We sell home therapy products online, mostly to people recovering from a stroke, and want a hand rehabilitation robotic glove for use at a table.
They train alone, often with one good hand, and send back whatever hurts, leaks or arrives broken.

1. It fits a medium right hand, 180 mm long. Knuckle to middle joint is 43, 47, 44 and 35 mm (index to little), then 25, 29, 27 and 20 mm to the end joint, and 21 to 25 mm to the tip. The thumb's two joints are 32 mm apart. Driven joints match these within 5 mm.
2. It opens the hand straight and closes it by at least 60, 80 and 50 degrees at the three finger joints, and 45 and 60 degrees at the thumb's.
3. It opens a clenched hand with at least 0.15 N·m at every joint. Half closed, each fingertip carries 100 g. The palm stays free to hold a cup.
4. No joint is loaded above 0.5 N·m, even after one fault. Pause or loss of power releases the hand.
5. A relaxed hand closes within 4 s; the user can slow this to 8 s. Any finger can be left out.
6. The good left hand can lead the exercise.
7. The trained hand carries at most 200 g. Anything that stands on the table fits within 160 x 120 x 55 mm without its plugs, and works 0.8 m from the hand.
8. It runs from a 5 V, 2 A USB phone charger, and for two hours without one.
9. The packed set survives a 1 m drop. The user connects it without tools, and we can repair returns with hand tools.
10. We need 30,000 sets a year.

The maker is a contract manufacturer of consumer health goods. It has cutting, sewing, metalwork, machining, casting, rubber and plastics shops, electronics assembly and the usual catalogue suppliers.

# The design

**Where the force can act**

The palm must stay free, so everything that drives the fingers has to sit on their backs. It must also both push and pull, because a clenched hand needs opening as much as a limp one needs closing.

A linkage with pivots beside each joint is the first option. Knuckles are only about 24 mm apart and a finger in cloth fills most of that, so there is no room for two pivots between neighbours. Cords are the second. At about 10 mm from the bone, 0.15 N·m takes 15 N in each, and the closing cords would cross the palm.

I choose air bellows on the backs of cloth finger sleeves. Pressure lengthens the bellows while the cloth under them keeps its length, so the finger curls. Vacuum shortens them and opens it. The wearer's own joints are the axes, so the glove needs no pivots.

The bellows' centre line stands 10.5 mm over the cloth and 20.5 mm from the bone's axis. Crests are 18 mm and roots 11.5 mm across, with a 0.45 mm wall. The mean mid-wall diameter is 14.3 mm, which gives 160 mm². At 100 kPa that pushes with 16 N, or 16 x 0.0205 = 0.33 N·m. At -70 kPa it pulls with 11 N, or 0.23 N·m.

**One section per joint**

One long bellows per finger would arch off the hand, and would lengthen over the bones where nothing bends. I put one section over each joint, fourteen in all, joined by rigid necks that are clipped down to the cloth over the bones.

Two neck lengths, 11 and 15 mm, set the joint spacing. On the index the knuckle axis lies 7.7 mm behind its section's front clip. The neck adds 11 mm and the next section 24.0 mm, so the middle joint comes at 42.7 mm against 43 mm. This lets all four fingers share one knuckle section and one tip section, and seven shapes make the fourteen.

The sections are blow-moulded, since no core would come out of the folds. The material is polyethylene in its soft elastomer grade. They are blown to the curve of the closed hand, then annealed straight and short on a rod, so the vented glove rests open. The folds must also fit on the straight finger. The little finger's middle section has 22.2 mm from clip to clip, less 9.2 mm of cuffs. Seven folds at 1.8 mm take 12.6 of the 13.0 mm left, and an eighth would not fit.

Link pipes, inlet nipples and tip plugs are injection-moulded in HDPE, because it welds to the bellows. Each cuff is stretched over a 17.3 mm spigot and heat-welded all round. Over 2.3 mm of length that is 125 mm². Full pressure on the spigot's whole face gives 23.5 N, so the weld carries about 0.2 MPa.

**Holding the chain to cloth**

Clips of stainless spring wire, 1.1 mm thick and 1.3 mm at the tips, spring over the necks between shoulders. Their rails run in tunnels under sewn webbing tabs. A leaking chain can therefore be unclipped and replaced without unpicking a seam. At the fingertip the push acts 10.5 mm above the cloth, a couple of 16 x 10.5 = 168 N·mm. The tip clip's rails run back along the nail, and a 0.8 mm PP plate inside the sleeve spreads the couple.

The backs over knuckles and middle joints are flat strips of 1.5 mm faced neoprene, die-cut. The tip sleeves and pockets curve in two directions, so they are stretched over a heated pad and trimmed. A loop-faced wrap closes round the wrist with hook tape, so it opens wide to go on.

**Air to five fingers**

Pump, cell and valves weigh about 150 g. I estimate the glove at 135 g without them, so carrying them on the wrist would break the 200 g limit. They go in a table unit, and one 5 x 3 mm hose, about 0.98 m long, feeds a manifold on the back of the wrist.

Each finger can be left out. Five solenoid valves of 1 W, all held on, would raise the power from 4.5 to 9.5 W and halve the running time, so I use five hand-turned cocks. Each acetal plug turns in a greased rubber liner, and lugs stop it at open and shut. A plain plug, shut in mid-stroke, would trap its finger's air and hold the finger bent. So the plug's 2 mm bore has a 1.8 mm side branch, and liner and barrel have a 2 mm vent: at shut they open the finger to the room. No position in between closes both ways. The 18 mm wings sit 21 mm apart, so they pass each other. The manifold is ABS, held by two screws that run from a backing plate inside the wrap through the cloth into its base. A foam pad keeps plate and screws off the skin. It is glued on, and closed it would bar the way to the screws, so it has two 5 mm holes for a screwdriver. The screws' heads lie 2.5 mm deep in them.

**The box on the table**

The bought diaphragm pump gives 4 L/min, +120 and -70 kPa. Two 3/2 valves connect either its outlet or its inlet to the glove. A normally open vent valve is held shut only during a stroke, so pause or loss of power lets the air out. A relief valve opens at 100 kPa.

Closing all five from rest takes the bellows from 65 to 115 mL at 75 kPa, about 136 mL of free air. That is 2 s at the pump's free flow; allowing for back pressure and hose I estimate 3.5 s.

Pump, one valve and the vent valve draw 0.6 + 0.2 + 0.08 A, or 4.4 W. One protected 18650 cell holds 3.7 x 3 = 11.1 Wh.

Tub and top frame are moulded in flame-retardant ABS, because the cell is inside. The pump lies in 2 mm of foam in ribbed cradles, and one clamp holds it and the cell down. At 100 g in a drop those 110 g pull with at least 108 N on one 2.9 mm screw, which has 7.3 mm of thread in its boss. A smooth polycarbonate panel covers nine touch keys and the display, so the face has no buttons to break. The hose plug seals with two O-rings and pulls out by hand; air pushes it with only about 3 N.

For the left hand there is a cloth glove with one membrane switch across the palm, on a lead with a 3.5 mm plug.

**Building and repairing**

Wrap, strap and finger backs are sewn first. Each chain is welded and leak-tested on the bench, laid on its finger and clipped. Then come the manifold, the finger tubes and the foam pad. In the unit, the jack's board, cell and pump go in first, then tee and valves as one group, and the lid closes with four screws.

**Against the list**

1. Fit: joint spacing met on the fingers. The worst is the little finger's end joint, 4 mm out along the finger. Missed on the thumb: its joints are about 39 mm apart, 7 mm too far, and the end section is twisted 30 degrees from the first. The thumb must take the 11 mm neck without the twist, which puts its joints 15.7 + 11 + 7.0 = 33.7 mm apart. But the twist also carries the closed thumb past the index finger. Without it, and aimed as now, their bones would pass about 7 mm apart, where thumb and finger need over 20. So the thumb's root must be turned further round and its gusset laid out anew, and its reach to the fingers must then be checked. The shared tip section also leaves pockets reaching past the given fingertips, by up to 12 mm on the little finger. That finger needs a shorter tip section, sleeve and pocket of its own, which cost an eighth mould and another forming pad. Cuffs and six folds need 9.2 + 10.8 = 20.0 of the section's 26.4 mm on the straight finger, so only about 6 mm can go, and the fit must then be checked. The tip clip's tab lies flat on the section's last 12 mm, which are straight, so clip, tab and nail plate must be shortened with it.
2. Range: designed for 70, 90 and 60 degrees, thumb 50 and 70; to be tested. Annealing the bellows straight needs proving first.
3. Opening: about 0.21 N·m at the weakest point, the straight finger; to be tested. For holding, a stiff finger makes the sections arch, which leaves an estimated 0.19 N·m half closed. Over the longest finger, 104 mm to the pocket's end, that is 1.8 N against 1 N needed; to be tested. In a full fist only about 0.05 N·m is left. The palm has only cloth on it.
4. Torque limit: met, nominally. If the relief valve sticks, the pump stalls at 120 kPa, or 0.39 N·m, and 0.40 N·m on the thumb's 21 mm lever. The limit of 0.5 N·m would take about 148 kPa, which the pump's supplier must rule out. Release: met, by the open vent for every finger whose cock is open, and by the vent in its own cock for a finger that is shut. The cocks are still to be leak-tested.
5. Stroke: 3.5 s estimated, to be tested; settings run to 9 s. There is no pressure sensor, so strokes are only timed. The gentle levels cut the pump to a third of its flow, so all five fingers take about 3 x 3.5 = 10.5 s, which even the 9 s setting cuts short, but one alone takes a fifth of that, 2.1 s: slowing to 8 s is missed there. The control must match the flow to the setting and to the number of open fingers, which the user must be able to enter. Leaving a finger out: met.
6. Leading hand: met, but one switch moves all open fingers together.
7. Glove mass: about 135 g, to be weighed. Unit: met, 140 x 103 x 48 mm over the air socket's flange. Reach: met, about 0.98 m of hose.
8. Charger: met, 1.9 A at most, over a lead from USB-A at the charger to USB-C at the unit. Battery: 11.1 x 0.85 / 4.5 = 2.1 h nominal, but I estimate 1.7 h at unbroken full load, so there it is missed. A protected 21700 cell of 5 Ah must replace it, for 1.7 x 5 / 3 = 2.8 h; it would touch the relief valve as drawn, so the unit must be laid out anew round it. It is also about 22 g heavier, which raises the pull on the clamp's screw in a drop from 108 to about 130 N.
9. Drop: to be tested. Connection without tools: met. Putting the glove on alone with one good hand isn't shown: five pockets and four finger bands must go over the fingers of a clenched hand. Users must try this before release, and the pockets and bands must open wider if they fail. Repair: met for the unit's pump, cell, solenoid valves and boards, and for the chains. Met for the cocks too: their bodies are cemented in, so a broken one means a new manifold with its hose, but that is held by two screws within reach. Missed for the tee, relief valve and air socket, which are cemented together and into the tub. The air socket must be held by a nut and take the tee in an O-ring, with a stop behind the tee because air pushes it out with about 3 N, so that all of these can be changed. Room for nut and stop has to be found in the new layout for the larger cell.
10. Volume: not shown. Moulded plastics and die-cut or formed cloth suit it, but 14 sections a glove make 420,000 bellows and, at two each, 840,000 welds a year, besides the sewing. Cycle times and stations for these must be worked out with the maker.

The changes to the thumb, the little finger's tip, the cell, the air socket and the flow control are not in the model that follows yet. All of them must be made before its release, the thumb first, because as drawn it could hurt the wearer.

design.py (build123d, millimetres) builds the pieces and their assembly, and ends with product, the parts list, where each made piece names the folder of its shop programs. Its other words: bodies: what moves as one, the first standing still; joins: how the copies of a body hold; joints: a tree, each at 0 in the pose drawn; stops: copies that meet at the end of a range; cables: drawn only; order: each copy with the way it comes from, and how far; show: about six seconds of the product at work; slings: cloth or cord fast to two bodies; yearly: how many are made in a year; spec: the ratings, loads, sizes and flows of such a product; drives: what moves each axis; tools: tool points with their payload; harnesses: wires and cables with their ends, holds and runs, cut to length. Part 1 of 3:

FILE: design.py
"""Pneumatic hand rehabilitation glove (right hand), with its pump unit, sensor glove and USB lead."""

import functools
import math

from build123d import *


# ---- Glove: y runs from the wrist to the knuckles, z out of the palm, x toward the thumb
HAND = Pos(35, -85, 46) * Rot(Z=17) * Rot(X=18) * Rot(Y=-20)
CLOTH, WRAP_T, TAPE = 1.5, 2, 1  # blue faced neoprene, black loop cloth, binding and webbing
BACK = 20  # outside of the wrap, under the wrist's middle
STAND_OFF = 10.5  # bellows' centre line over the cloth
FINGER_AXIS, THUMB_AXIS = 20.5, 21  # the wearer's bones under that line

# Bellows: blown with open folds, then annealed on a rod, so that they rest straight and short and hold the hand open. They are drawn inflated.
# A way is (straight, radius, angle, straight) from clip to clip. The blow moulds follow these curves
CREST_D, ROOT_D, BELLOWS_WALL, CREST_LAND, ROOT_LAND = 18, 11.5, 0.45, 0.9, 0.5
OPEN_PITCH, SHUT_PITCH = 5.5, 1.8  # a fold as blown, and the least that it takes up
CUFF_FROM, CUFF_TO = 2, 4.6  # the first and last crest are plain cuffs, so far from the clip's hoop
KNUCKLE_WAY = (15, 29, 68, 2)
LONG_WAY, RING_WAY, LITTLE_WAY = (18, 29, 70, 0), (20, 26, 82, 0), (13, 26, 80, 0)
TIP_WAY = (0, 33, 60, 12)
THUMB_BASE_WAY, THUMB_TIP_WAY = (10, 46, 50, 4), (0, 31, 70, 20)
SHORT_NECK, LONG_NECK, NECK_D, WAIST_D, SEAT_L = 11, 15, 9, 8.2, 1.5
# First clip's x and y, spread, roll, way over the middle joint, the two necks
FINGERS = {"index": (39.5, 88, 8, -3, LONG_WAY, SHORT_NECK, SHORT_NECK), "middle": (16.5, 98, 8, -3, LONG_WAY, LONG_NECK, LONG_NECK),
           "ring": (-7.5, 93, 10, 0, RING_WAY, SHORT_NECK, LONG_NECK), "little": (-31.5, 90, 13, 3, LITTLE_WAY, SHORT_NECK, SHORT_NECK)}
THUMB_ALONG, THUMB_LOW, THUMB_DIP, THUMB_ROLL, THUMB_TWIST = 58, 1, -27, -59, 30
FINGER_TRAVEL, THUMB_TRAVEL = (70, 90, 60), (50, 70)
SHOULDER, SHOULDER_D, RIM_T, SPIGOT_D = 0.7, 11.4, 0.5, 17.3  # each cuff is stretched over a spigot and heat-welded to it all round
SPIGOT_BORE, PIPE_BORE = 14.8, 5.4
HOSE_BARB, TUBE_BARB = (4.4, 5, 2.4, 6), (3.6, 4.1, 1.9, 5)  # stem, crest, bore, length: for 6 x 4 hose and 5 x 3 tube
CAP_D, CAP_L, NIPPLE_FLANGE = 10.4, 2.6, (10.6, 1.4)
WIRE, TIP_WIRE, HOOP_GRIP, HOOP_ANGLE, LEG_FLARE, WIRE_BEND, TIP_RAIL, WIRE_GAP = 1.1, 1.3, 0.1, 210, 5, 2.2, 9, 1.4
TAB_L, LONG_TAB_L, TAB_W, TAB_T = 8, 12, 18, 1.5  # each tab fills its clip's rails from bend to bend
TIP_FLAT, TIP_HOOK, TIP_TAB_W, TIP_TAB_NOSE, TIP_NOTCH = 2, 0.6, 16, (35, 1), (-2.2, 1.2, 4.4)  # the sleeve is flat to so far past the last hoop; the tab runs on over its nose
NAIL_PLATE = (17, 11, 0.8)  # stiffens the sleeve under the tip clip
FINGER_SECTION, THUMB_SECTION = (22, 7, 9), (25, 10, 11.5)  # width, edge radius, end radius
POCKET_FROM, THUMB_POCKET_FROM = 15, 14
STRIP_W, TONGUE_W, STRIP_LAP = 20, 13, 10  # flat backs over knuckles and middle joints
BAND_D, BAND_W, BAND_ANGLE, BAND_BACK = 21, 12, 350, 18  # the loop round a finger's first bone, so far behind the middle joint
GUSSET_AT, GUSSET_R, GUSSET_CUT, GUSSET_END = (46, 59, -3), 13.5, 10, (-13, 25.5)  # its front end, from the thumb's second bellows

# The wrap's sides in turn: (turn about y, flare, distance at the wrist, radius of the bend before it)
THUMB_SIDE = (90, 30, 29)
WRAP_SIDES = [(-14, 4, 20, 0), (14, 8, 19, 50), (*THUMB_SIDE, 16), (180, 0, BACK, 15), (270, 12, 37, 16), (-14, 4, 22.2, 17), (14, 8, 21.2, 52), (90, 30, 31.5, 18)]
# Flat patterns are rungs: a point on one edge and a point on the other
WRAP_PATTERN = [(-16, -3, -15, 48), (-6, -3, 0, 58), (5, -3, 16, 65), (15, -2, 32, 68), (23, -3, 51, 65), (32, -4, 69, 58), (42, -8, 81, 51), (53, -18, 91, 41),
                (60, -29, 101, 25), (67, -43, 116, -6), (73, -58, 133, -35), (76, -71, 148, -50), (79, -83, 164, -61), (81, -94, 171, -76), (82, -104, 166, -93),
                (84, -113, 156, -105), (85, -122, 148, -122), (87, -135, 142, -143), (92, -149, 135, -155), (100, -159, 125, -162), (109, -163, 116, -164)]
BINDING_W, FLAP_SEAM = 8, [(93, -112), (140, -118)]
FLAP_HOOKS = [(98, -122, 132, -124), (98, -136, 131, -138), (103, -150, 123, -151)]  # hook tape under the flap
BACK_PANEL = [(-31, 54), (42, 54), (53, 74), (51, 93), (30, 93), (26, 102), (5, 101), (-18, 97), (-23, 92), (-44, 88), (-40, 66), (-33, 64)]
STRAP_PATTERN = [(38, 15, 42, 15), (35, 21, 47, 20), (34, 36, 51, 34), (31, 55, 53, 54), (27, 73, 51, 73), (29, 86, 48, 86), (35, 100, 47, 100), (37, 114, 47, 112), (37, 129, 47, 125), (37, 144, 47, 140)]
STRAP_PAD = [(30.5, 88, 47, 88), (35.5, 100, 46.5, 100), (37.5, 110, 46.5, 110)]  # a second layer where the strap bears on the web of the thumb
WEB_Y, WEB_LEAN, WEB_R = 82, 25, (8, 4)  # where the strap passes between thumb and index
RING_AT, RING_L, RING_W, RING_WIRE, RING_BEND, LOOP_L, LOOP_W, LOOP_DIP = (119, -76), 21, 10, 2, 3, 8, 17, 48

# Manifold and cocks on the back of the wrist
PLATE_AT, MANIFOLD_SHIFT = (0, 16), 8  # the manifold lies that far toward the thumb, in line with the fingers
MANIFOLD_W, MANIFOLD_REAR, MANIFOLD_FRONT, MANIFOLD_R, MANIFOLD_WALL = 75, 6.5, 11.5, 3.4, 1.8
BASE_H, LID_T, LID_LIP, MANIFOLD_DRAFT, GLUE_GAP = 15, 2, (1.1, 2), 1, 0.04
MANIFOLD_SCREWS, MANIFOLD_PILOT = (-15, 15), 8
PORT_PITCH, THUMB_PORT, INLET_PORT, PORT_H, PORT_D, INLET_D, PORT_L, PORT_FLAT, PORT_BOSS, PORT_BORE = 21, 14.5, 2.5, 7, 5.6, 7.8, 6, 2.3, (1.7, 7.2), 3
FLANGE_D, FLANGE_T, HOSE_D, HOSE_STOP, GUARD_L, GUARD_D = 9.6, 1.5, 5, 1.2, 14, (8.6, 6.6)  # the main hose's soft nipple
PLATE_L, PLATE_W, PLATE_T, PLATE_FLOOR, PLATE_BOSS = 38, 12, 3, 1.1, (5, 1.5)  # the bosses seat on the manifold, with the wrap squeezed by a quarter
WRIST_PAD, WRIST_PAD_R, PAD_FRAME_T, WRIST_PAD_T, PAD_HOLE_D = (46, 26), 11, 3, 2, 5
BARREL_D, BARREL_TOP, BARREL_FLOOR, BARREL_BORE, COCK_NECK, COCK_OUT, COCK_D, COCK_PORT = 10, 4.5, 1.2, 6, 12, 5.5, 4.4, 2
LINER_D, LINER_WALL, LINER_H, LINER_KEY = 6.2, 1.05, 4.8, (1.6, 0.6)  # squeezed by 24% between barrel and plug, with room to swell above it
LUG_H, LUG_ANGLE, COCK_PLAY, KNOB_T, HANDLE_L, HANDLE_W, HANDLE_H, HUB_D = 1.6, 45, 0.2, 1.2, 18, 2.6, 8, 6.4  # the wing stands over the lid and clear of the wall, to be pinched
E_CLIP, PLUG_TAIL = (3.2, 7, 0.6), 1.2  # DIN 6799: groove, outside, thickness

# ---- Pump unit
UNIT = Pos(-81, 137, 0) * Rot(Z=8)
UNIT_W, UNIT_D, UNIT_R, UNIT_H, FOOT_H, BELLY_R, WALL, DRAFT = 140, 102, 41, 48, 3, 13, 2.2, 1.5
RIM, PANEL_T, FILM_T, DECK_T, LIP_T, LIP_H = 2, 1, 0.25, 2, 1.3, 2.5
DECK_TOP = UNIT_H - PANEL_T - 2 * FILM_T
SEAM, FLOOR = DECK_TOP - DECK_T, FOOT_H + WALL
BOARD_T, BOARD_TOP, BOARD_W, BOARD_FRONT, BOARD_REAR, BOARD_R = 1.6, 40, 92, -45, 47.5, 22
BOARD_SCREWS = [(-39, -22), (39, -22), (-20, 40), (20, 40)]
BOARD_PLUGS = {"sensor": -14, "cell": 2, "pump": 13, "vent": -14, "fill": 3, "drain": 13}  # along the side edges
CASE_SCREWS, TOWER_TOP, TOWER_BORE = [(x, y) for x in (-50, 50) for y in (-31, 31)], 36.5, 6.4
FEET = [(x, y) for x in (-37, 37) for y in (-28, 28)]
PORT_X, PORT_Z, JACK_HOLE, SOCKET_D, SOCKET_BORE, SOCKET_DEPTH, SOCKET_L, SOCKET_FLANGE = 13, 25, 6.4, 9.6, 6.3, 8.3, 14.5, 12
USB_HOLE, USB_Z = (13, 7.4), 36.8  # clears a USB Type-C plug's grip
VENTS, VENT_SIZE, VENT_Z = [s * x for s in (-1, 1) for x in (13, 17, 21, 25)], (1.8, 10), 27
JACK_BOARD, JACK_BOARD_Y, JACK_SCREWS, JACK_AXIS = (28, 25), -34, [(-10, -3), (10, -3)], 2.5
JACK_Y, JACK_PEGS, JACK_PEG_D = -6.1, (-4.8, 2.2), 1.5  # PJ-320D socket
PUMP_AT, MOTOR_D, MOTOR_L, HEAD_D, HEAD_L, PUMP_PORTS, PUMP_TAGS, FOAM, FOAM_L = (-9, 31, 19.8), 24.4, 31, 27, 27, 5.2, 8, 2, 26
CELL_AT, CELL_D, CELL_L = (-25, -6), 18.6, 69  # protected 18650
VALVE_X, VALVE_A_Y, VALVE_B_Y, VALVE_HEAD, VALVE_FRAME, TEE_ARM, TEE_D = 33, -17, 6, 8, (17, 15, 13), 3.5, 5
CLAMP_AT, CLAMP_W, CLAMP_ENDS, CLAMP_T, CLAMP_RIB, CLAMP_PILOT, FOAM_SQUEEZE = (-22.5, 10, 22), 16, (-10, 30), 2, 1.8, 9, 0.5
PAD_SIZE, RIB = (14, 14, 1), 1.1
TEE_RUN, TEE_SEAT = (6.4, 3.2), 5  # the tee's run (outside, bore) is cemented into the air socket
DUMP_AT, DUMP_SIZE, SAFETY_D, SAFETY_L, SAFETY_SEAT = (28, -33), (15, 14, 11), 8, 14, 4  # vent valve and relief valve
KEYS = [(17 * k, -37.5) for k in range(-2, 3)] + [(x, y) for y in (26, -7) for x in (-41.5, 41.5)]
KEY_HOLE, SPRING_D, SPRING_WIRE = 7.6, 6, 0.5
SMALL_DIGIT, BIG_DIGIT, SEGMENT_W = (5, 11.6), (8, 17.6), 1.5  # between the segments' middles
DIGITS = [(-27, 9, BIG_DIGIT), *[(x, -6, SMALL_DIGIT) for x in (-13, -5, 5, 13)], (27, 9, BIG_DIGIT)]
COLON, LAMPS = [(0, -3.5), (0, -8.5)], [(-16, 24), (-17, 8), (-30, -8)]  # lamps: mode, stroke, battery
DISPLAY, DISPLAY_Y, REFLECTOR_T, PEGS, PEG_D = (70, 44), 6, 1.5, [(-30, 24), (28, -10)], 2.4
REFLECTOR_H, STUD_D, STAKE_HEAD = DECK_TOP - BOARD_TOP - 0.3, 2, (3.4, 0.9)

# ---- Sensor glove and USB lead
SENSOR_T, SENSOR_PALM, STUB, STUB_PITCH, STUB_L, SENSOR_THUMB = 1.5, (92, 96, 30), (21.5, 26.5), 22.5, 16, (27, 42, 64, 72)  # inside: 66 round a finger, 75 round the thumb, 208 round the palm
THUMB_ROOT = 14  # its axis starts so far inside the palm's edge
PULL_TAB = (44, 20)  # webbing in the cuff, half of it free
SENSOR = Pos(-190, -95, SENSOR_PALM[2] / 2 + TAPE) * Rot(Z=10)
SWITCH, SWITCH_Y, RELIEF = (52, 20, 3), 72, 8
USB_C_AT, USB_A_AT = Pos(21, 170, 3.2) * Rot(Z=-48) * Rot(X=90), Pos(-42, 214, 4) * Rot(Z=78) * Rot(X=90)

LOW = (Align.CENTER, Align.CENTER, Align.MIN)
HIGH = (Align.CENTER, Align.CENTER, Align.MAX)
ONWARD = (Align.MIN, Align.CENTER, Align.MIN)


def sin(a):
    return math.sin(math.radians(a))


def cos(a):
    return math.cos(math.radians(a))


def tan(a):
    return math.tan(math.radians(a))


def at(place, x=0, y=0, z=0):
    return (place * Pos(x, y, z)).position


def toward(place, x=0, y=0, z=0):
    return (at(place, x, y, z) - place.position).normalized()


def turned(profile):
    """A solid of revolution about x from (x, diameter) points."""
    with BuildPart() as part:
        with BuildSketch():
            Polygon(*[(x, d / 2) for x, d in profile], align=None)
        revolve(axis=Axis.X)
    return part.part


def barb(x, size):
    stem, crest, _, long = size
    return [(x, stem), (x + long - 3.2, stem), (x + long - 3, crest), (x + long, stem - 0.1)]


# ---- Bellows chains

def length(way):
    return way[0] + way[1] * math.radians(way[2]) + way[3]


def along(way, s):
    """The place s mm along a way: x onward, y toward the finger, z along the joint's axis."""
    straight, radius, angle, _ = way
    a = min(max(math.degrees((s - straight) / radius), 0), angle)
    return Pos(straight + radius * sin(a), radius - radius * cos(a)) * Rot(Z=a) * Pos(s - straight - radius * math.radians(a), 0)


def end(way):
    return along(way, length(way))


def to_axis(way, bone=FINGER_AXIS):
    """From a way's start to its joint, along the bone."""
    return way[0] + (way[1] - bone) * tan(way[2] / 2)


def rest_length(way):
    """From clip to clip on the straight finger: the length to which a bellows is annealed."""
    return 2 * to_axis(way) - way[0] + way[3]


def fold_count(way):
    """No more folds than find room between the cuffs when the finger is straight."""
    return min(round((length(way) - 2 * CUFF_TO) / OPEN_PITCH), int((rest_length(way) - 2 * CUFF_TO) / SHUT_PITCH))


def circle(place, radius):
    return Wire.make_circle(radius, Plane(place * Plane.YZ.location * Rot(Z=20)))


def bellows_body(way, wall=0.0, past=0.0):
    """Lofted through circles: the place along the way, the radius, and the side to which a wall's inside is set off."""
    count, first = fold_count(way), CUFF_TO - CREST_LAND / 2
    pitch = (length(way) - 2 * first) / count
    rows = [(CUFF_FROM - past, CREST_D / 2, 0), (CUFF_TO, CREST_D / 2, -1)]
    for k in range(count):
        root, crest = first + pitch * (k + 0.5), first + pitch * (k + 1)
        rows += [(root + s * ROOT_LAND / 2, ROOT_D / 2, s) for s in (-1, 1)] + [(crest + s * CREST_LAND / 2, CREST_D / 2, -s) for s in (-1, 1)]
    rows[-1] = (length(way) - CUFF_FROM + past, CREST_D / 2, 0)
    return Solid.make_loft([circle(along(way, s) * Pos(0.55 * off * wall, 0), r - wall) for s, r, off in rows], ruled=True)


def bellows(way):
    with BuildPart() as part:
        add(bellows_body(way))
        add(bellows_body(way, BELLOWS_WALL, 1), mode=Mode.SUBTRACT)
    return part.part


def make_knuckle_bellows():
    return bellows(KNUCKLE_WAY)


def make_long_bellows():
    return bellows(LONG_WAY)


def make_ring_bellows():
    return bellows(RING_WAY)


def make_little_bellows():
    return bellows(LITTLE_WAY)


def make_tip_bellows():
    return bellows(TIP_WAY)


def make_thumb_base_bellows():
    return bellows(THUMB_BASE_WAY)


def make_thumb_tip_bellows():
    return bellows(THUMB_TIP_WAY)


def spigot_bore(x, way):
    return [(x + way * s, d) for s, d in ((CUFF_TO, SPIGOT_BORE), (CUFF_FROM + 1, SPIGOT_BORE - 0.3), (CUFF_FROM - 0.2, PIPE_BORE))]


def spigot(x, way):
    """From a hoop's seat at x over the shoulder that bears on it and the dome, into a bellows cuff, and back along the bore."""
    outside = ((SHOULDER, NECK_D), (SHOULDER + 0.05, SHOULDER_D), (CUFF_FROM - RIM_T, CREST_D - 0.8), (CUFF_FROM, CREST_D), (CUFF_FROM, SPIGOT_D), (CUFF_TO - 0.3, SPIGOT_D), (CUFF_TO, SPIGOT_D - 1))
    return [(x + way * s, d) for s, d in outside] + spigot_bore(x, way)


def waist(a, b):
    """Between the seats of the hoops at a and b."""
    return [(a + SEAT_L, NECK_D), (a + SEAT_L + 1, WAIST_D), (b - SEAT_L - 1, WAIST_D), (b - SEAT_L, NECK_D)]


def link_pipe(neck):
    return turned([*spigot(-neck, -1)[::-1], *waist(-neck, 0), *spigot(0, 1), (-neck / 2, PIPE_BORE - 0.3)])


def make_short_link_pipe():
    return link_pipe(SHORT_NECK)


def make_long_link_pipe():
    return link_pipe(LONG_NECK)


NIPPLE_L = LONG_NECK + 2
NIPPLE_BORE = [*spigot_bore(0, -1), (NIPPLE_L - 3, PIPE_BORE - 0.3), (NIPPLE_L - 1.5, HOSE_BARB[2] - 0.15), (NIPPLE_L + HOSE_BARB[3], HOSE_BARB[2])]


def make_inlet_nipple():
    """Its flange bears on the clip's rear hoop when the chain pulls."""
    flange, thick = NIPPLE_FLANGE
    return turned([*spigot(0, -1)[::-1], *waist(0, LONG_NECK), (NIPPLE_L - thick, NECK_D), (NIPPLE_L - thick + 0.1, flange), (NIPPLE_L - 0.1, flange), *barb(NIPPLE_L, HOSE_BARB), *NIPPLE_BORE[:2:-1]])


TIP_BORE = [*spigot_bore(0, -1), (1, PIPE_BORE - 0.2), (1.7, 0)]


def make_tip_plug():
    with BuildPart() as part:
        with BuildSketch():
            with BuildLine():
                rim, crown = (SHOULDER, CAP_D / 2), (SHOULDER + CAP_L, 0)
                Polyline(rim, *[(x, d / 2) for x, d in [(SHOULDER, NECK_D), *spigot(0, -1), *TIP_BORE[3:]]], crown)
                TangentArc(crown, rim, tangent=(0, 1))
            make_face()
        revolve(axis=Axis.X)
    return part.part


def clip_moves(neck, wire=WIRE):
    """A wire clip as the bender forms it: start, heading, first bend's side and moves. Without a neck it has one hoop. Its throat springs 0.6 over the pipe."""
    under, eye = HOOP_ANGLE / 2 - 90, (NECK_D - HOOP_GRIP + wire) / 2
    leg = (STAND_OFF - eye * sin(under) - WIRE_BEND * (sin(under) + sin(LEG_FLARE))) / cos(LEG_FLARE)
    rail = eye * cos(under) - WIRE_BEND * (cos(LEG_FLARE) - cos(under)) + leg * sin(LEG_FLARE)
    foot, kink, shank = ("BEND", 90, WIRE_BEND), ("BEND", under + LEG_FLARE, WIRE_BEND), ("FEED", leg - WIRE_BEND)
    hoop = [foot, shank, ("TURN", -90), kink, ("TURN", 180), *2 * [("BEND", HOOP_ANGLE / 2, eye)], ("TURN", 180), kink, shank, ("TURN", 90), foot]
    if not neck:  # its rails run back along the nail, and hook in behind the tab
        toe, run = ("FEED", TIP_HOOK), ("FEED", TIP_RAIL)
        return (-TIP_RAIL - 2 * WIRE_BEND, STAND_OFF, rail - WIRE_BEND - TIP_HOOK), (0, 0, 1), (1, 0, 0), [toe, foot, run, ("TURN", LEG_FLARE - 90), *hoop, run, ("TURN", 90 - LEG_FLARE), foot, toe]
    half = neck / 2 - WIRE_BEND - WIRE_GAP / 2  # the ends meet under the tab's middle
    return (-half - WIRE_BEND, STAND_OFF, rail), (1, 0, 0), (0, -cos(LEG_FLARE), -sin(LEG_FLARE)), [("FEED", half), *hoop, ("FEED", neck - 2 * WIRE_BEND), *hoop, ("FEED", half)]


def ring_moves():
    corner, half = ("BEND", 90, RING_BEND), ("FEED", RING_L / 2 - RING_BEND - 0.2)
    short, long = ("FEED", RING_W - 2 * RING_BEND), ("FEED", RING_L - 2 * RING_BEND)
    return (0, 0.2, 0), (0, 1, 0), (1, 0, 0), [half, corner, short, corner, long, corner, short, corner, half]


def bent_wire(d, start, heading, side, moves):
    point, heading, side = Vector(start), Vector(heading), Vector(side)
    with BuildPart() as part:
        with BuildSketch(Plane(point, z_dir=heading)):
            Circle(d / 2)
        with BuildLine():
            for move, size, *radius in moves:
                if move == "FEED":
                    point = Line(point, point + heading * size) @ 1
                elif move == "TURN":
                    side = side * cos(size) + heading.cross(side) * sin(size)
                else:
                    point = ThreePointArc(*[point + (heading * sin(a) + side * (1 - cos(a))) * radius[0] for a in (0, size / 2, size)]) @ 1
                    heading, side = heading * cos(size) + side * sin(size), side * cos(size) - heading * sin(size)
        sweep()
    return part.part


def make_short_wire_clip():
    return bent_wire(WIRE, *clip_moves(SHORT_NECK))


def make_long_wire_clip():
    return bent_wire(WIRE, *clip_moves(LONG_NECK))


def make_tip_wire_clip():
    return bent_wire(TIP_WIRE, *clip_moves(0, TIP_WIRE))


def make_strap_ring():
    return bent_wire(RING_WIRE, *ring_moves())


def patch(long, wide, thick, corner=1.0):
    with BuildPart() as part:
        with BuildSketch():
            RectangleRounded(long, wide, corner)
        extrude(amount=thick)
    return part.part


def make_anchor_tab():
    return patch(TAB_L, TAB_W, TAB_T, 0.6)


def make_long_anchor_tab():
    return patch(LONG_TAB_L, TAB_W, TAB_T, 0.6)


TIP_TAB_REAR = -TIP_RAIL - WIRE_BEND - 1


def make_tip_tab():
    """Notched for the clip's legs."""
    angle, lip = TIP_TAB_NOSE
    rear, front, inner = TIP_NOTCH
    with BuildPart() as part:
        with BuildSketch():
            with BuildLine():
                run = PolarLine((TIP_TAB_REAR, STAND_OFF - TAB_T / 2), TIP_FLAT - TIP_TAB_REAR, 0)
                bend = JernArc(run @ 1, run % 1, FINGER_SECTION[2] + TAB_T / 2, angle)
                Line(bend @ 1, bend @ 1 + (bend % 1) * lip)
            trace(line_width=TAB_T)
        extrude(amount=TIP_TAB_W / 2, both=True)
        with Locations(*[((rear + front) / 2, STAND_OFF, z * TIP_TAB_W / 2) for z in (-1, 1)]):
            Box(front - rear, 4 * TAB_T, TIP_TAB_W - 2 * inner, mode=Mode.SUBTRACT)
    return part.part


def make_nail_plate():
    return patch(*NAIL_PLATE, 4)


# ---- Sleeves: flat strips over the first two joints, with lapped seams; the tips are stretched over a pad

def strip_flats(way):
    """Where a strip starts, its straight before the bend, the bend's inner radius, and the straight after it.
    A middle joint's strip starts on top of the knuckle's, where one seam takes both and the band, and ends inside the finger sleeve."""
    if way == KNUCKLE_WAY:
        return -STRIP_LAP, way[0] + STRIP_LAP, way[1] - STAND_OFF - CLOTH, way[3] + SHORT_NECK + STRIP_LAP - CLOTH
    return SHOULDER, way[0] - SHOULDER - 2 * CLOTH / sin(way[2]), way[1] - STAND_OFF, way[3] + SHORT_NECK + 2 * CLOTH


def tongue(stop, start=0.2):
    """What is cut from one side of a strip, so that its end goes into the finger sleeve."""
    return [(start, STRIP_W / 2), (start + (STRIP_W - TONGUE_W) / 2, TONGUE_W / 2), (stop, TONGUE_W / 2)]


def strip(way):
    start, rear, radius, front = strip_flats(way)
    with BuildPart() as part:
        with BuildSketch():
            with BuildLine():
                run = PolarLine((start, way[1] - radius - CLOTH / 2), rear, 0)
                bend = JernArc(run @ 1, run % 1, radius + CLOTH / 2, way[2])
                Line(bend @ 1, bend @ 1 + (bend % 1) * front)
            trace(line_width=CLOTH)
        extrude(amount=STRIP_W / 2, both=True)
        if way != KNUCKLE_WAY:
            with BuildSketch(Plane(bend @ 1, x_dir=bend % 1, z_dir=(bend % 1).cross(Vector(0, 0, 1)))):
                Polygon(*tongue(front + 1), (front + 1, STRIP_W), align=None)
                mirror(about=Plane.XZ)
            extrude(amount=CLOTH, both=True, mode=Mode.SUBTRACT)
    return part.part


def make_knuckle_sleeve():
    return strip(KNUCKLE_WAY)


def make_long_sleeve():
    return strip(LONG_WAY)


def make_ring_sleeve():
    return strip(RING_WAY)


def make_little_sleeve():
    return strip(LITTLE_WAY)


def make_finger_band():
    with BuildPart() as part:
        with BuildSketch(Plane.XZ):
            with Locations((0, BAND_D / 2)):
                Rectangle(BAND_W, CLOTH, align=(Align.CENTER, Align.MIN))
        revolve(axis=Axis.X, revolution_arc=BAND_ANGLE)
    return part.part


class Sleeve:
    """Cloth on the back of an end joint. rear and front, each (along the way, under its centre line), lie on the flat seam that edges it."""

    def __init__(self, way, section, rear, front):
        self.way, self.section, self.front = way, section, length(way) + front[0]
        a, b = at(along(way, rear[0]), 0, rear[1]), at(end(way), *front)
        self.plane = Plane(a, x_dir=b - a, z_dir=(b - a).cross(Vector(0, 0, 1)))
        self.place, self.long = self.plane.location, (b - a).length

    def pad(self, inset):
        wide, edge, nose = self.section
        way, deep, r = self.way, STAND_OFF + inset, nose - inset

        def flat(s, under):
            p = self.plane.to_local_coords(at(along(way, s), 0, under))
            return Vector(p.X, p.Z)

        first, last, bent = -45, self.front, length(way) - way[3]
        a, b = flat(first, deep + r), flat(last, deep + r)
        on = (b - a).normalized() * r
        down = Vector(on.Y, -on.X)
        with BuildPart() as part:
            with BuildSketch(Plane.XZ):
                with BuildLine():
                    Line(flat(first, deep), flat(way[0], deep))
                    ThreePointArc(flat(way[0], deep), flat((way[0] + bent) / 2, deep), flat(bent, deep))
                    Line(flat(bent, deep), flat(last, deep))
                    ThreePointArc(flat(last, deep), b + on, b + down)
                    Line(b + down, a + down)
                    ThreePointArc(a + down, a - on, flat(first, deep))
                make_face()
            extrude(amount=wide / 2 - inset, both=True)
            fillet(part.faces().filter_by(Plane.XZ).edges(), edge - inset)
        return part.part

    def pocket_pad(self, inset):
        wide, edge, nose = self.section
        with BuildPart() as part:
            with BuildSketch(Plane.XZ):
                SlotCenterPoint((self.long / 2 - 5, 0), (self.long, 0), 2 * (nose - inset))
            extrude(amount=wide / 2 - inset, both=True)
            fillet(part.faces().filter_by(Plane.XZ).edges(), edge - inset)
        return part.part


def stretched(pad, start, stop, thick=CLOTH):
    """Cloth over a pad, trimmed at the seam (z = 0) and at both ends along x."""
    with BuildPart() as part:
        add(pad(0))
        add(pad(thick), mode=Mode.SUBTRACT)
        with Locations((start, 0)):
            Box(stop - start, 300, 100, align=ONWARD, mode=Mode.INTERSECT)
    return part.part


TIP_SLEEVE = Sleeve(TIP_WAY, FINGER_SECTION, (-16, FINGER_AXIS - 2), (TIP_FLAT, STAND_OFF + FINGER_SECTION[2]))
THUMB_SLEEVE = Sleeve(THUMB_TIP_WAY, THUMB_SECTION, (-19, THUMB_AXIS - 3), (TIP_FLAT, STAND_OFF + THUMB_SECTION[2]))


def make_finger_sleeve():
    return stretched(TIP_SLEEVE.pad, 0, 2 * TIP_SLEEVE.long)


def make_finger_pocket():
    return stretched(TIP_SLEEVE.pocket_pad, POCKET_FROM, 2 * TIP_SLEEVE.long)


def make_thumb_sleeve():
    return stretched(THUMB_SLEEVE.pad, 0, 2 * THUMB_SLEEVE.long)


def make_thumb_pocket():
    return stretched(THUMB_SLEEVE.pocket_pad, THUMB_POCKET_FROM, 2 * THUMB_SLEEVE.long)


class Digit:
    """A chain of bellows: where each section starts and ends, and the joint that it bends."""

    def __init__(self, name, root, square, ways, necks, joints, travel, bone, twist=0):
        self.name, self.ways, self.necks, self.travel, self.starts = name, ways, necks, travel, [root]
        for way, neck in zip(ways, necks):
            self.starts.append(self.starts[-1] * end(way) * Pos(neck, 0) * Rot(X=twist))
        self.tip, self.inlet, self.seat = self.starts[-1] * end(ways[-1]), root * Rot(Y=180), root * Rot(X=square)
        self.joints = [f"{name} {joint}" for joint in joints]
        self.axes = [start * Pos(to_axis(way, bone), bone) for start, way in zip(self.starts, ways)]
        self.clips = [(self.seat, LONG_NECK), *zip(self.starts[1:], necks), (self.tip, 0)]


def side(turn, flare, far):
    """A flat side of the hand, z outward."""
    return Plane((far * sin(turn), 0, far * cos(turn)), x_dir=(cos(turn), 0, -sin(turn)), z_dir=(sin(turn) * cos(flare), -sin(flare), cos(turn) * cos(flare)))


FOUR = [Digit(name, HAND * Pos(x, y, WRAP_T - BACK - STAND_OFF) * Rot(Z=spread) * Rot(Y=roll) * Plane.YZ.location, -roll, (KNUCKLE_WAY, way, TIP_WAY), necks,
              ("knuckle", "middle joint", "end joint"), FINGER_TRAVEL, FINGER_AXIS) for name, (x, y, spread, roll, way, *necks) in FINGERS.items()]
THUMB = Digit("thumb", HAND * Pos(side(*THUMB_SIDE).from_local_coords((THUMB_LOW, THUMB_ALONG, STAND_OFF))) * Rot(Z=-THUMB_SIDE[1]) * Rot(X=THUMB_DIP) * Rot(Y=THUMB_ROLL) * Plane.YZ.location,
              -90 - THUMB_ROLL, (THUMB_BASE_WAY, THUMB_TIP_WAY), [LONG_NECK], ("knuckle", "end joint"), THUMB_TRAVEL, THUMB_AXIS, THUMB_TWIST)
FIVE = [*FOUR, THUMB]
GUSSET_RUN = at(THUMB.starts[1], *GUSSET_END) - at(HAND, *GUSSET_AT)
GUSSET = Plane(at(HAND, *GUSSET_AT), x_dir=GUSSET_RUN, z_dir=toward(HAND, 1).cross(GUSSET_RUN)).location


# ---- Wrap, binding, strap and gusset: flat blanks rolled round the hand

class Drape:
    """The way of a flat blank over flat sides and the rolled bends between them."""

    def __init__(self, first, *rest):
        self.first, self.bends, place = first, [], first
        for face, radius in rest:
            axis, angle = place.z_dir.cross(face.z_dir).normalized(), place.z_dir.get_angle(face.z_dir)
            on = axis.cross(place.z_dir)
            begin = face.z_dir.dot(face.origin - place.origin) / face.z_dir.dot(on) - radius * tan(angle / 2)
            self.bends.append((Vector(on.dot(place.x_dir), on.dot(place.y_dir)), begin, radius, angle, place))
            hub = place.origin + on * begin - place.z_dir * radius
            place = Plane(Pos(hub) * Location((0, 0, 0), tuple(axis), angle) * Pos(-hub - on * radius * math.radians(angle)) * place.location)
        self.last = place

    def point(self, p, h=0.0):
        """Where the pattern's point p lies, h mm outside the draped surface."""
        p = Vector(p)
        for on, begin, radius, angle, place in self.bends:
            a = max(p.dot(on) - begin, 0) / radius
            if a < math.radians(angle):
                return place.from_local_coords(p + on * ((radius + h) * math.sin(a) - radius * a) + Vector(0, 0, (radius + h) * math.cos(a) - radius))
        return self.last.from_local_coords(p + Vector(0, 0, h))


WRAP = Drape(side(*WRAP_SIDES[0][:3]), *[(side(*s[:3]), s[3]) for s in WRAP_SIDES[1:]])
STRAP = Drape(side(*WRAP_SIDES[1][:3]).offset(WRAP_T + TAPE + CLOTH), (Plane((0, WEB_Y, 0), z_dir=(0, cos(WEB_LEAN), -sin(WEB_LEAN))), WEB_R[0]),
              (side(180, 0, BACK - WRAP_T - CLOTH), WEB_R[1]))


def curve(points, steps):
    """Points on a smooth line through the given ones, so many steps from each to the next."""
    line = Edge.make_spline([Vector(p) for p in points], parameters=list(range(len(points))))
    return [Vector(line.geom_adaptor().Value(k / steps)) for k in range((len(points) - 1) * steps + 1)]


def rungs(pattern, steps=5):
    return list(zip(curve([row[:2] for row in pattern], steps), curve([row[2:] for row in pattern], steps)))


def border(points, inner, outer, pitch=3.0):
    """Rungs between two distances to the left of a pattern's edge."""
    line = Edge.make_spline(points)
    count = round(line.length / pitch)
    spots = [(line @ (k / count), Vector(0, 0, 1).cross(line % (k / count))) for k in range(count + 1)]
    return [(p + left * outer, p + left * inner) for p, left in spots]


WRAP_RUNGS, STRAP_RUNGS = rungs(WRAP_PATTERN), rungs(STRAP_PATTERN, 10)
REAR_EDGE, FRONT_EDGE = map(list, zip(*WRAP_RUNGS))
FLAP_EDGE, THENAR_EDGE = REAR_EDGE[25::5] + FRONT_EDGE[:49:-5], FRONT_EDGE[25:4:-5]
FLAP_BINDING, THENAR_BINDING = border(FLAP_EDGE, BINDING_W, -0.3), border(THENAR_EDGE, BINDING_W, -0.3)


def draped(drape, ladder, low, high, across=5):
    """Cloth between the heights low and high over a drape, lofted from rung to rung."""
    lines = [[Edge.make_spline([drape.point(a + (b - a) * (k / (across - 1)), h) for k in range(across)], parameters=list(range(across))) for h in (low, high)] for a, b in ladder]
    skin = Shell.make_loft([Wire([under, Edge.make_line(under @ 1, over @ 1), over, Edge.make_line(over @ 0, under @ 0)]) for under, over in lines])
    with BuildPart() as part:
        add(Solid(Shell([*skin.faces(), Face.make_surface_from_curves(*lines[0]), Face.make_surface_from_curves(*lines[-1])])))
    return part.part


WRAP_HOLES, WRAP_HOLE_D = [(PLATE_AT[0] + x, PLATE_AT[1], -BACK) for x in MANIFOLD_SCREWS], PLATE_BOSS[0] + 0.6


def make_wrist_wrap():
    with BuildPart() as part:
        add(draped(WRAP, WRAP_RUNGS, -WRAP_T, 0, 13))
        with Locations(*WRAP_HOLES):
            Cylinder(WRAP_HOLE_D / 2, 4 * WRAP_T, mode=Mode.SUBTRACT)
    return part.part


def make_flap_binding():  # the tape's outer leaf only
    return draped(WRAP, FLAP_BINDING, 0, TAPE)


def make_thenar_binding():
    return draped(WRAP, THENAR_BINDING, 0, TAPE)


HOOK_RUNGS, HOOK_LAYER = rungs(FLAP_HOOKS), (-WRAP_T - 0.6, TAPE - WRAP_T - 0.6)  # sunk into the pile of both layers


def make_flap_hooks():
    return draped(WRAP, HOOK_RUNGS, *HOOK_LAYER)


def make_strap():
    return draped(STRAP, STRAP_RUNGS, -CLOTH, 0, 7)


PAD_RUNGS = rungs(STRAP_PAD, 8)


def make_strap_pad():
    return draped(STRAP, PAD_RUNGS, 0, CLOTH)


GUSSET_HALF = Drape(Plane.XZ.offset(GUSSET_R), (Plane.XY.offset(GUSSET_R), GUSSET_R - 1), (Plane.ZX.offset(GUSSET_R), GUSSET_R - 1))
GUSSET_GIRTH = math.pi * (GUSSET_R - 1) + 4
GUSSET_RUNGS = [(Vector(0, GUSSET_GIRTH * a / 180), Vector(GUSSET_RUN.length - GUSSET_CUT * cos(a) ** 2, GUSSET_GIRTH * a / 180)) for a in range(0, 181, 6)]


def make_thumb_gusset():
    """Half a tube, cut back at both seams, so that its middle laps into the thumb's sleeve or pocket."""
    return draped(GUSSET_HALF, GUSSET_RUNGS, -CLOTH, 0)


HOOK_PATCH, HOOK_AT = (12, 27, WRAP_T + TAPE), side(*WRAP_SIDES[1][:3]).location * Pos(41.5, 37) * Rot(Z=-2)


def make_hook_patch():
    return patch(*HOOK_PATCH, 2)


def make_back_panel():
    with BuildPart() as part:
        with BuildSketch() as sketch:
            Polygon(*BACK_PANEL, align=None)
            fillet(sketch.vertices(), 4)
        extrude(amount=CLOTH)
    return part.part


# The loop's way, flat by flat and fold by fold: round the ring, down, and back along itself, where it is sewn
LOOP_SLOPE = (RING_WIRE / 2 * (1 + cos(LOOP_DIP)) - 2 * TAPE * (1 - cos(LOOP_DIP)) - 0.1) / sin(LOOP_DIP)
LOOP_FLATS, LOOP_FOLDS = (LOOP_L, LOOP_SLOPE, LOOP_L / 2), ((180 + LOOP_DIP, RING_WIRE / 2), (-LOOP_DIP, TAPE))


def make_ring_loop():
    with BuildPart() as part:
        with BuildSketch(Plane.XZ):
            with BuildLine():
                run = PolarLine((-LOOP_L, -(RING_WIRE + TAPE) / 2), LOOP_L, 0)
                for (angle, radius), flat in zip(LOOP_FOLDS, LOOP_FLATS[1:]):
                    fold = JernArc(run @ 1, run % 1, radius + TAPE / 2, angle)
                    run = Line(fold @ 1, fold @ 1 + (fold % 1) * flat)
            trace(line_width=TAPE)
        extrude(amount=LOOP_W / 2, both=True)
    return part.part


RING = HAND * Plane(WRAP.point(RING_AT, TAPE + RING_WIRE / 2), x_dir=(0, 0, 1), z_dir=side(*WRAP_SIDES[4][:3]).z_dir).location


# ---- Manifold and cocks

MANIFOLD = HAND * Pos(*PLATE_AT, -BACK - BASE_H) * Pos(MANIFOLD_SHIFT, 0) * Rot(Y=180)  # on the seam of its halves, z away from the wrist
OUTLETS = [*[Pos(PORT_PITCH * (k - 1.5), MANIFOLD_FRONT, PORT_H - BASE_H) * Rot(Z=90) for k in range(4)], Pos(THUMB_PORT, -MANIFOLD_REAR, PORT_H - BASE_H) * Rot(Z=-90)]
INLET = Pos(INLET_PORT, -MANIFOLD_REAR, PORT_H - BASE_H) * Rot(Z=-90)
COCKS = [MANIFOLD * port * Pos(COCK_NECK, 0) for port in OUTLETS]


def manifold_plan(inset):
    with BuildSketch() as sketch:
        with Locations((0, (MANIFOLD_FRONT - MANIFOLD_REAR) / 2)):
            RectangleRounded(MANIFOLD_W - 2 * inset, MANIFOLD_FRONT + MANIFOLD_REAR - 2 * inset, MANIFOLD_R - inset)
    return sketch.sketch


def manifold_body(inset):
    with BuildPart() as part:
        extrude(manifold_plan(inset), inset - BASE_H, taper=MANIFOLD_DRAFT)
    return part.part


def port_d(port):
    return INLET_D if port is INLET else PORT_D


def manifold_socket(port):
    """A socket along its port's x; those of the cocks have a flat that keeps them upright."""
    bore = port_d(port) + 2 * GLUE_GAP
    with BuildPart() as part:
        add(turned([(-PORT_BOSS[1], 0), (-PORT_BOSS[1], PORT_BORE), (-PORT_L, PORT_BORE), (-PORT_L, bore), (-0.5, bore), (0, bore + 0.6), (20, bore + 0.6), (20, 0)]))
        if port is not INLET:
            with Locations((-1, 0, PORT_FLAT + GLUE_GAP)):
                Box(PORT_L, PORT_D, PORT_D, align=(Align.MAX, Align.CENTER, Align.MIN), mode=Mode.SUBTRACT)
    return port * part.part


def manifold_pilots():
    with BuildPart() as part:
        with Locations(*[(x + MANIFOLD_SHIFT, 0, -BASE_H) for x in MANIFOLD_SCREWS]):
            Cone(0.88, 0.81, MANIFOLD_PILOT, align=LOW)
        for port in (*OUTLETS, INLET):  # the sockets' bosses are cored out from below
            with BuildSketch(Plane(port * Pos(-PORT_BOSS[1] / 2 - 0.4, 0, -PORT_H))):
                RectangleRounded(PORT_BOSS[1] - 2 * MANIFOLD_WALL, port_d(port) + 1, 1)
            extrude(amount=PORT_H - port_d(port) / 2 - 1.5, taper=2)
    return part.part


def make_manifold_base():
    wall, long = PORT_BOSS
    with BuildPart() as bosses:
        for port in (*OUTLETS, INLET):
            with BuildSketch(Plane(port * Pos(-long / 2, 0, -PORT_H))):
                RectangleRounded(long, port_d(port) + 2 * wall, 1)
            extrude(amount=PORT_H + port_d(port) / 2 + wall, taper=MANIFOLD_DRAFT)
        add(manifold_body(MANIFOLD_WALL / 2), mode=Mode.INTERSECT)
    with BuildPart() as part:
        add(manifold_body(0))
        fillet(part.edges().group_by(Axis.Z)[0], 1.5)
        add(manifold_body(MANIFOLD_WALL), mode=Mode.SUBTRACT)
        add(bosses.part)
        with Locations(*[(x + MANIFOLD_SHIFT, 0, -BASE_H) for x in MANIFOLD_SCREWS]):
            Cone(2.5, 2.3, MANIFOLD_PILOT + 1.5, align=LOW)
        add([manifold_pilots(), *[manifold_socket(port) for port in (*OUTLETS, INLET)]], mode=Mode.SUBTRACT)
    return part.part


def make_manifold_lid():
    """Its lip is cemented inside the base's wall, all round."""
    thick, deep = LID_LIP
    with BuildPart() as part:
        extrude(manifold_plan(0), LID_T, taper=MANIFOLD_DRAFT)
        fillet(part.edges().group_by(Axis.Z)[-1], 1.2)
        extrude(manifold_plan(MANIFOLD_WALL + GLUE_GAP), -deep, taper=2)
        chamfer(part.edges().group_by(Axis.Z)[0], 0.3)
        extrude(manifold_plan(MANIFOLD_WALL + GLUE_GAP + thick), -deep, mode=Mode.SUBTRACT)
    return part.part


def make_backing_plate():
    with BuildPart() as part:
        with BuildSketch():
            RectangleRounded(PLATE_L, PLATE_W, 5)
        extrude(amount=PLATE_T, taper=2)
        fillet(part.edges().group_by(Axis.Z)[-1], 0.8)
        with Locations(*[(x, 0) for x in MANIFOLD_SCREWS]):
            Cylinder(PLATE_BOSS[0] / 2, PLATE_BOSS[1], align=HIGH)
        with Locations(*[(x, 0, PLATE_T) for x in MANIFOLD_SCREWS]):
            CounterBoreHole(1.3, 2.35, PLATE_T - PLATE_FLOOR)
    return part.part


def make_pad_frame():
    """Foam round the backing plate, a little higher than it."""
    with BuildPart() as part:
        with BuildSketch():
            RectangleRounded(*WRIST_PAD, WRIST_PAD_R)
            RectangleRounded(PLATE_L + 0.4, PLATE_W + 0.4, 5, mode=Mode.SUBTRACT)
        extrude(amount=PAD_FRAME_T)
    return part.part


def make_wrist_pad():
    """Keeps plate and screws off the skin; a screwdriver reaches the screws through its holes."""
    with BuildPart() as part:
        add(patch(*WRIST_PAD, WRIST_PAD_T, WRIST_PAD_R))
        with Locations(*[(x, 0) for x in MANIFOLD_SCREWS]):
            Cylinder(PAD_HOLE_D / 2, 3 * WRIST_PAD_T, mode=Mode.SUBTRACT)
    return part.part


GUARD_BORE = [(GUARD_L, HOSE_D + 0.3), (HOSE_STOP - PORT_L, HOSE_D - 0.1), (HOSE_STOP - PORT_L, PORT_BORE), (-PORT_L, PORT_BORE)]


def make_hose_nipple():
    """A soft sleeve: the hose is cemented into it to well inside the manifold's wall, and its taper takes the bends."""
    return turned([(-PORT_L, INLET_D - 0.8), (0.5 - PORT_L, INLET_D), (0, INLET_D), (0, FLANGE_D), (FLANGE_T, FLANGE_D), (FLANGE_T + 1, GUARD_D[0]), (GUARD_L, GUARD_D[1]), *GUARD_BORE])


def lugs(bore, middle):
    """Two opposite sectors: those of barrel and knob meet at open and at shut."""
    with BuildPart() as part:
        for turn in (0, 180):
            with BuildSketch(Plane.XZ.rotated((0, 0, middle + turn - LUG_ANGLE / 2))):
                with Locations((bore / 2, 0)):
                    Rectangle((BARREL_D - bore) / 2, LUG_H, align=Align.MIN)
            revolve(axis=Axis.Z, revolution_arc=LUG_ANGLE)
    return part.part


def keyed(d, play=0.0):
    """The outline of a cock's liner."""
    with BuildSketch() as sketch:
        Circle(d / 2)
        Rectangle(LINER_KEY[0] + 2 * play, BARREL_BORE / 2 + LINER_KEY[1] + play, align=(Align.CENTER, Align.MAX))  # opposite the vent
    return sketch.sketch


BARREL_FOOT, BARREL_MOUTH, COCK_BORE = -LINER_H / 2 - BARREL_FLOOR, BARREL_BORE + 0.8, [(COCK_NECK + PORT_L, HOSE_BARB[2] + 0.2), (0, HOSE_BARB[2] - 0.2)]


def barrel_bore():
    """The liner's room, with its key's way and a lead-in."""
    with BuildPart() as part:
        extrude(Pos(0, 0, -LINER_H / 2) * keyed(BARREL_BORE, 0.1), BARREL_TOP + LINER_H / 2)
        with Locations((0, 0, BARREL_TOP)):
            Cone(BARREL_BORE / 2, BARREL_MOUTH / 2, 0.8, align=HIGH)
    return part.part


def make_cock_body():
    """The barrel's floor stops the liner from above and the plug's E-clip from below."""
    tail = -COCK_NECK - PORT_L
    with BuildPart() as part:
        with Locations((0, 0, BARREL_FOOT)):
            Cylinder(BARREL_D / 2, BARREL_TOP - BARREL_FOOT, rotation=(0, 0, -90), align=LOW)
        add(turned([(tail, 0), (tail, PORT_D - 0.6), (tail + 0.4, PORT_D), (-COCK_NECK, PORT_D), (0.1 - COCK_NECK, PORT_D + 1), (COCK_OUT - 0.1, PORT_D + 1),
                    *barb(COCK_OUT, HOSE_BARB), (COCK_OUT + HOSE_BARB[3], 0)]))
        with Locations((tail, 0, PORT_FLAT)):
            Box(PORT_L - 0.7, PORT_D, PORT_D, align=ONWARD, mode=Mode.SUBTRACT)
        add(Pos(0, 0, BARREL_TOP) * lugs(BARREL_MOUTH + 0.2, 90 + LUG_ANGLE))
        add(barrel_bore(), mode=Mode.SUBTRACT)
        Cylinder((COCK_D + COCK_PLAY) / 2, BARREL_D, mode=Mode.SUBTRACT)
        with PolarLocations(0, 2):
            add(turned([(COCK_BORE[0][0], 0), *COCK_BORE, (0, 0)]), mode=Mode.SUBTRACT)
        Cone(COCK_PORT / 2, COCK_PORT / 2 + 0.1, BARREL_D, rotation=(-90, 0, 0), align=LOW, mode=Mode.SUBTRACT)  # vents a shut finger to the room
    return part.part


def make_cock_liner():
    with BuildPart() as part:
        extrude(keyed(LINER_D), LINER_H / 2, both=True)
        Cylinder(LINER_D / 2 - LINER_WALL, LINER_H, rotation=(0, 0, -90), mode=Mode.SUBTRACT)
        Cylinder(COCK_PORT / 2, BARREL_D, rotation=(-90, 0, 0), align=LOW, mode=Mode.SUBTRACT)  # vent
        Cylinder(COCK_PORT / 2, BARREL_D, rotation=(0, 90, 0), mode=Mode.SUBTRACT)
    return part.part


PLUG_CORE_D, PLUG_WEB, KNOB_Z, E_CLIP_Z = 1.6, 2.2, BARREL_TOP + LUG_H + COCK_PLAY, BARREL_FOOT - COCK_PLAY - E_CLIP[2]


def plug_core():
    with BuildPart() as part:
        with Locations((0, 0, PLUG_WEB)):
            Cone(PLUG_CORE_D / 2, PLUG_CORE_D / 2 + 0.15, HANDLE_H, align=LOW)
        with Locations((0, 0, KNOB_Z + KNOB_T + 0.6)):
            Cone(HUB_D / 2 - 1.5, HUB_D / 2 - 1.1, 2 * HANDLE_H, align=LOW)
    return part.part

def make_cock_plug():
    """It runs in silicone grease: the liner's 0.04 N m keeps it as set, and 3 N at each end of the wing turns it."""
    groove, top, foot = E_CLIP[0], E_CLIP_Z + E_CLIP[2] + 0.05, E_CLIP_Z - PLUG_TAIL
    with BuildPart() as part:
        add(turned([(foot, 0), (foot, COCK_D - 0.8), (foot + 0.6, COCK_D), (E_CLIP_Z, COCK_D), (E_CLIP_Z, groove), (top, groove), (top, COCK_D - 0.4), (top + 0.4, COCK_D), (KNOB_Z, COCK_D),
                    (KNOB_Z, BARREL_D), (KNOB_Z + KNOB_T, BARREL_D), (KNOB_Z + KNOB_T, HUB_D), (KNOB_Z + HANDLE_H, HUB_D), (KNOB_Z + HANDLE_H, 0)]), rotation=(0, -90, 0))
        with BuildSketch(Plane.XY.offset(KNOB_Z)):
            SlotOverall(HANDLE_L, HANDLE_W)
        extrude(amount=HANDLE_H)
        fillet(part.edges().group_by(Axis.Z)[-1], 0.6)
        add(Pos(0, 0, KNOB_Z - LUG_H) * lugs(COCK_D - 1, 0))
        Cylinder(COCK_PORT / 2, BARREL_D, rotation=(0, 90, 0), mode=Mode.SUBTRACT)
        add(plug_core(), mode=Mode.SUBTRACT)
        Cylinder(COCK_PORT / 2 - 0.1, BARREL_D, rotation=(90, 0, 0), align=LOW, mode=Mode.SUBTRACT)  # at shut this branch faces the finger, and the bore the vent
    return part.part


# ---- Pump unit

def unit_plan(inset):
    with BuildSketch() as sketch:
        RectangleRounded(UNIT_W - 2 * inset, UNIT_D - 2 * inset, UNIT_R - inset)
    return sketch.sketch


@functools.cache
def tub_body(inset):
    with BuildPart() as part:
        extrude(Pos(0, 0, SEAM) * unit_plan(inset), FOOT_H + inset - SEAM, taper=DRAFT)
        fillet(part.edges().group_by(Axis.Z)[0], BELLY_R - inset)
    return part.part


def front_openings():
    with BuildPart() as part:
        with BuildSketch(Plane.XZ.offset(UNIT_D / 2 - 2 * WALL)):
            with Locations((-PORT_X, PORT_Z)):
                Circle(JACK_HOLE / 2)
            with Locations((PORT_X, PORT_Z)):
                Circle(SOCKET_D / 2 + 0.04)
        extrude(amount=40)
    return part.part


def rear_openings():
    with BuildPart() as part:
        with BuildSketch(Plane.XZ.offset(2 * WALL - UNIT_D / 2)):
            with Locations((0, USB_Z)):
                RectangleRounded(*USB_HOLE, 3)
            with Locations(*[(x, VENT_Z) for x in VENTS]):
                RectangleRounded(*VENT_SIZE, 0.8)
        extrude(amount=-40)
    return part.part


def screw_wells():
    with BuildPart() as part:
        with Locations(*[(x, y, TOWER_TOP - WALL) for x, y in CASE_SCREWS]):
            Cone(TOWER_BORE / 2 + 0.45, TOWER_BORE / 2, TOWER_TOP, align=HIGH)
        with Locations(Pos(CLAMP_AT) * Pos(0, 0, -CLAMP_PILOT - WALL)):  # cores out the clamp's boss
            Cone(1.6, 1.4, CLAMP_AT[2] / 2, align=HIGH)
    return part.part


def rib(x, y, top, wide):
    with BuildPart() as part:
        with BuildSketch(Plane((x, y, top))):
            Rectangle(RIB, wide)
        with BuildSketch(Plane((x, y, FOOT_H))):
            Rectangle(RIB + 2 * tan(0.6) * (top - FOOT_H), wide + 2)
        loft(ruled=True)
    return part.part


def cradle(x, y, top, wide, notch, depth=None):
    """A rib across x with a half-round notch, or a square one of that depth."""
    with BuildPart() as part:
        add(rib(x, y, top, wide))
        with BuildSketch(Plane.YZ.offset(x)):
            with Locations((y, top)):
                if depth:
                    Polygon((-notch / 2, -depth), (notch / 2, -depth), (notch / 2 + 0.2, 1), (-notch / 2 - 0.2, 1), align=None)
                else:
                    with Locations((0, 2)):
                        Circle(notch / 2)
        extrude(amount=2 * RIB, both=True, mode=Mode.SUBTRACT)
    return part.part


CELL_Z, JACK_BOARD_Z = FLOOR + PAD_SIZE[2] + CELL_D / 2 - 0.3, PORT_Z - JACK_AXIS - BOARD_T
VALVES = [(VALVE_X, VALVE_A_Y, PUMP_AT[2] + PUMP_PORTS), (VALVE_X, VALVE_B_Y, PUMP_AT[2] - PUMP_PORTS)]
VALVE_SEATS = [(x + VALVE_HEAD + VALVE_FRAME[0] / 2, y, z - VALVE_FRAME[2] / 2 - PAD_SIZE[2]) for x, y, z in VALVES]
DUMP_SEAT = (DUMP_AT[0] + DUMP_SIZE[0] / 2, DUMP_AT[1], PORT_Z - DUMP_SIZE[2] / 2 - PAD_SIZE[2])
CELL_SEATS = [(CELL_AT[0] + x, CELL_AT[1], FLOOR) for x in (-9, 9)]


def make_tub():
    with BuildPart() as fittings:
        with Locations(*[(x, y, TOWER_TOP) for x, y in CASE_SCREWS]):
            Cone(TOWER_BORE / 2 + 2, TOWER_BORE / 2 + 1.5, TOWER_TOP, align=HIGH)
        for x in (-21, -6):
            add(cradle(PUMP_AT[0] + x, PUMP_AT[1], PUMP_AT[2] - 2, MOTOR_D + 2 * FOAM + 3, MOTOR_D + 2 * (FOAM - FOAM_SQUEEZE)))
        for x in (-22, 22):
            add(cradle(CELL_AT[0] + x, CELL_AT[1], CELL_Z - 2, CELL_D + 5, CELL_D + 0.4))
        for way in (-1, 1):  # end stops for pump and cell
            add(rib(PUMP_AT[0] + (HEAD_L - MOTOR_L) / 2 + way * ((HEAD_L + MOTOR_L) / 2 + 1.6), PUMP_AT[1] + 9, PUMP_AT[2], 7))
            add(rib(CELL_AT[0] + way * (CELL_L / 2 + 1.3), CELL_AT[1], CELL_Z - 3, 12))
        add(rib(*CLAMP_AT[:2], CLAMP_AT[2] - 3, 10))
        with Locations(CLAMP_AT):
            Cone(3.25, 3, CLAMP_AT[2], align=HIGH)
            Cone(1.06, 1.15, CLAMP_PILOT, align=HIGH, mode=Mode.SUBTRACT)
        for (x, y, z), wide in (*[(seat, VALVE_FRAME[1]) for seat in VALVE_SEATS], (DUMP_SEAT, DUMP_SIZE[1])):
            for step in (-4.5, 0, 4.5):
                add(cradle(x + step, y, z + 5, wide + 4, wide + 0.3, 5))
        with Locations(*[(x - PORT_X, y + JACK_BOARD_Y, JACK_BOARD_Z) for x, y in JACK_SCREWS]):
            Cone(2.3, 2.1, JACK_BOARD_Z, align=HIGH)
            Cone(0.81, 0.88, 6.5, align=HIGH, mode=Mode.SUBTRACT)
        with Locations((PORT_X, VALVE_A_Y, PORT_Z - TEE_RUN[0] / 2)):  # the tee's free end rests on this post
            Cone(1.6, 1.3, PORT_Z, align=HIGH)
        add(tub_body(WALL / 2), mode=Mode.INTERSECT)
    with BuildPart() as part:
        add(tub_body(0))
        add([tub_body(WALL), front_openings(), rear_openings()], mode=Mode.SUBTRACT)
        add(fittings.part)
        add(screw_wells(), mode=Mode.SUBTRACT)
        with Locations(*[(x, y, TOWER_TOP) for x, y in CASE_SCREWS]):
            Cylinder(1.7, WALL, align=HIGH, mode=Mode.SUBTRACT)
    return part.part


CLAMP_TOP = PUMP_AT[2] + MOTOR_D / 2 + FOAM - FOAM_SQUEEZE + CLAMP_T


def clamp_well():
    with BuildPart() as part:
        with Locations(Pos(CLAMP_AT) * Pos(0, 0, WALL)):
            Cone(TOWER_BORE / 2, TOWER_BORE / 2 + 0.2, CLAMP_TOP - CLAMP_AT[2] - WALL, align=LOW)
    return part.part


def make_pump_clamp():
    """Holds pump and cell down on their foam."""
    x, y, seat = CLAMP_AT
    long, deep = CLAMP_ENDS[1] - CLAMP_ENDS[0], CLAMP_TOP - seat
    with BuildPart() as part:
        with BuildSketch(Plane((x, sum(CLAMP_ENDS) / 2, CLAMP_TOP))):
            Rectangle(CLAMP_W, long)
        extrude(amount=-deep, taper=1)
        with BuildSketch(Plane((x, sum(CLAMP_ENDS) / 2, CLAMP_TOP - CLAMP_T))):
            Rectangle(CLAMP_W - 2 * CLAMP_RIB, 2 * long)
        extrude(amount=-deep, taper=-1, mode=Mode.SUBTRACT)
        with Locations(CLAMP_AT):
            Cone(TOWER_BORE / 2 + 1.4, TOWER_BORE / 2 + 1.65, deep, align=LOW)
            Cylinder(1.7, deep, align=LOW, mode=Mode.SUBTRACT)
        add(clamp_well(), mode=Mode.SUBTRACT)
        for y, z, radius in ((CELL_AT[1], CELL_Z, CELL_D / 2), (*PUMP_AT[1:], MOTOR_D / 2 + FOAM - FOAM_SQUEEZE)):
            with Locations((x, y, z)):
                Cylinder(radius, 2 * CLAMP_W, rotation=(0, 90, 0), mode=Mode.SUBTRACT)
    return part.part
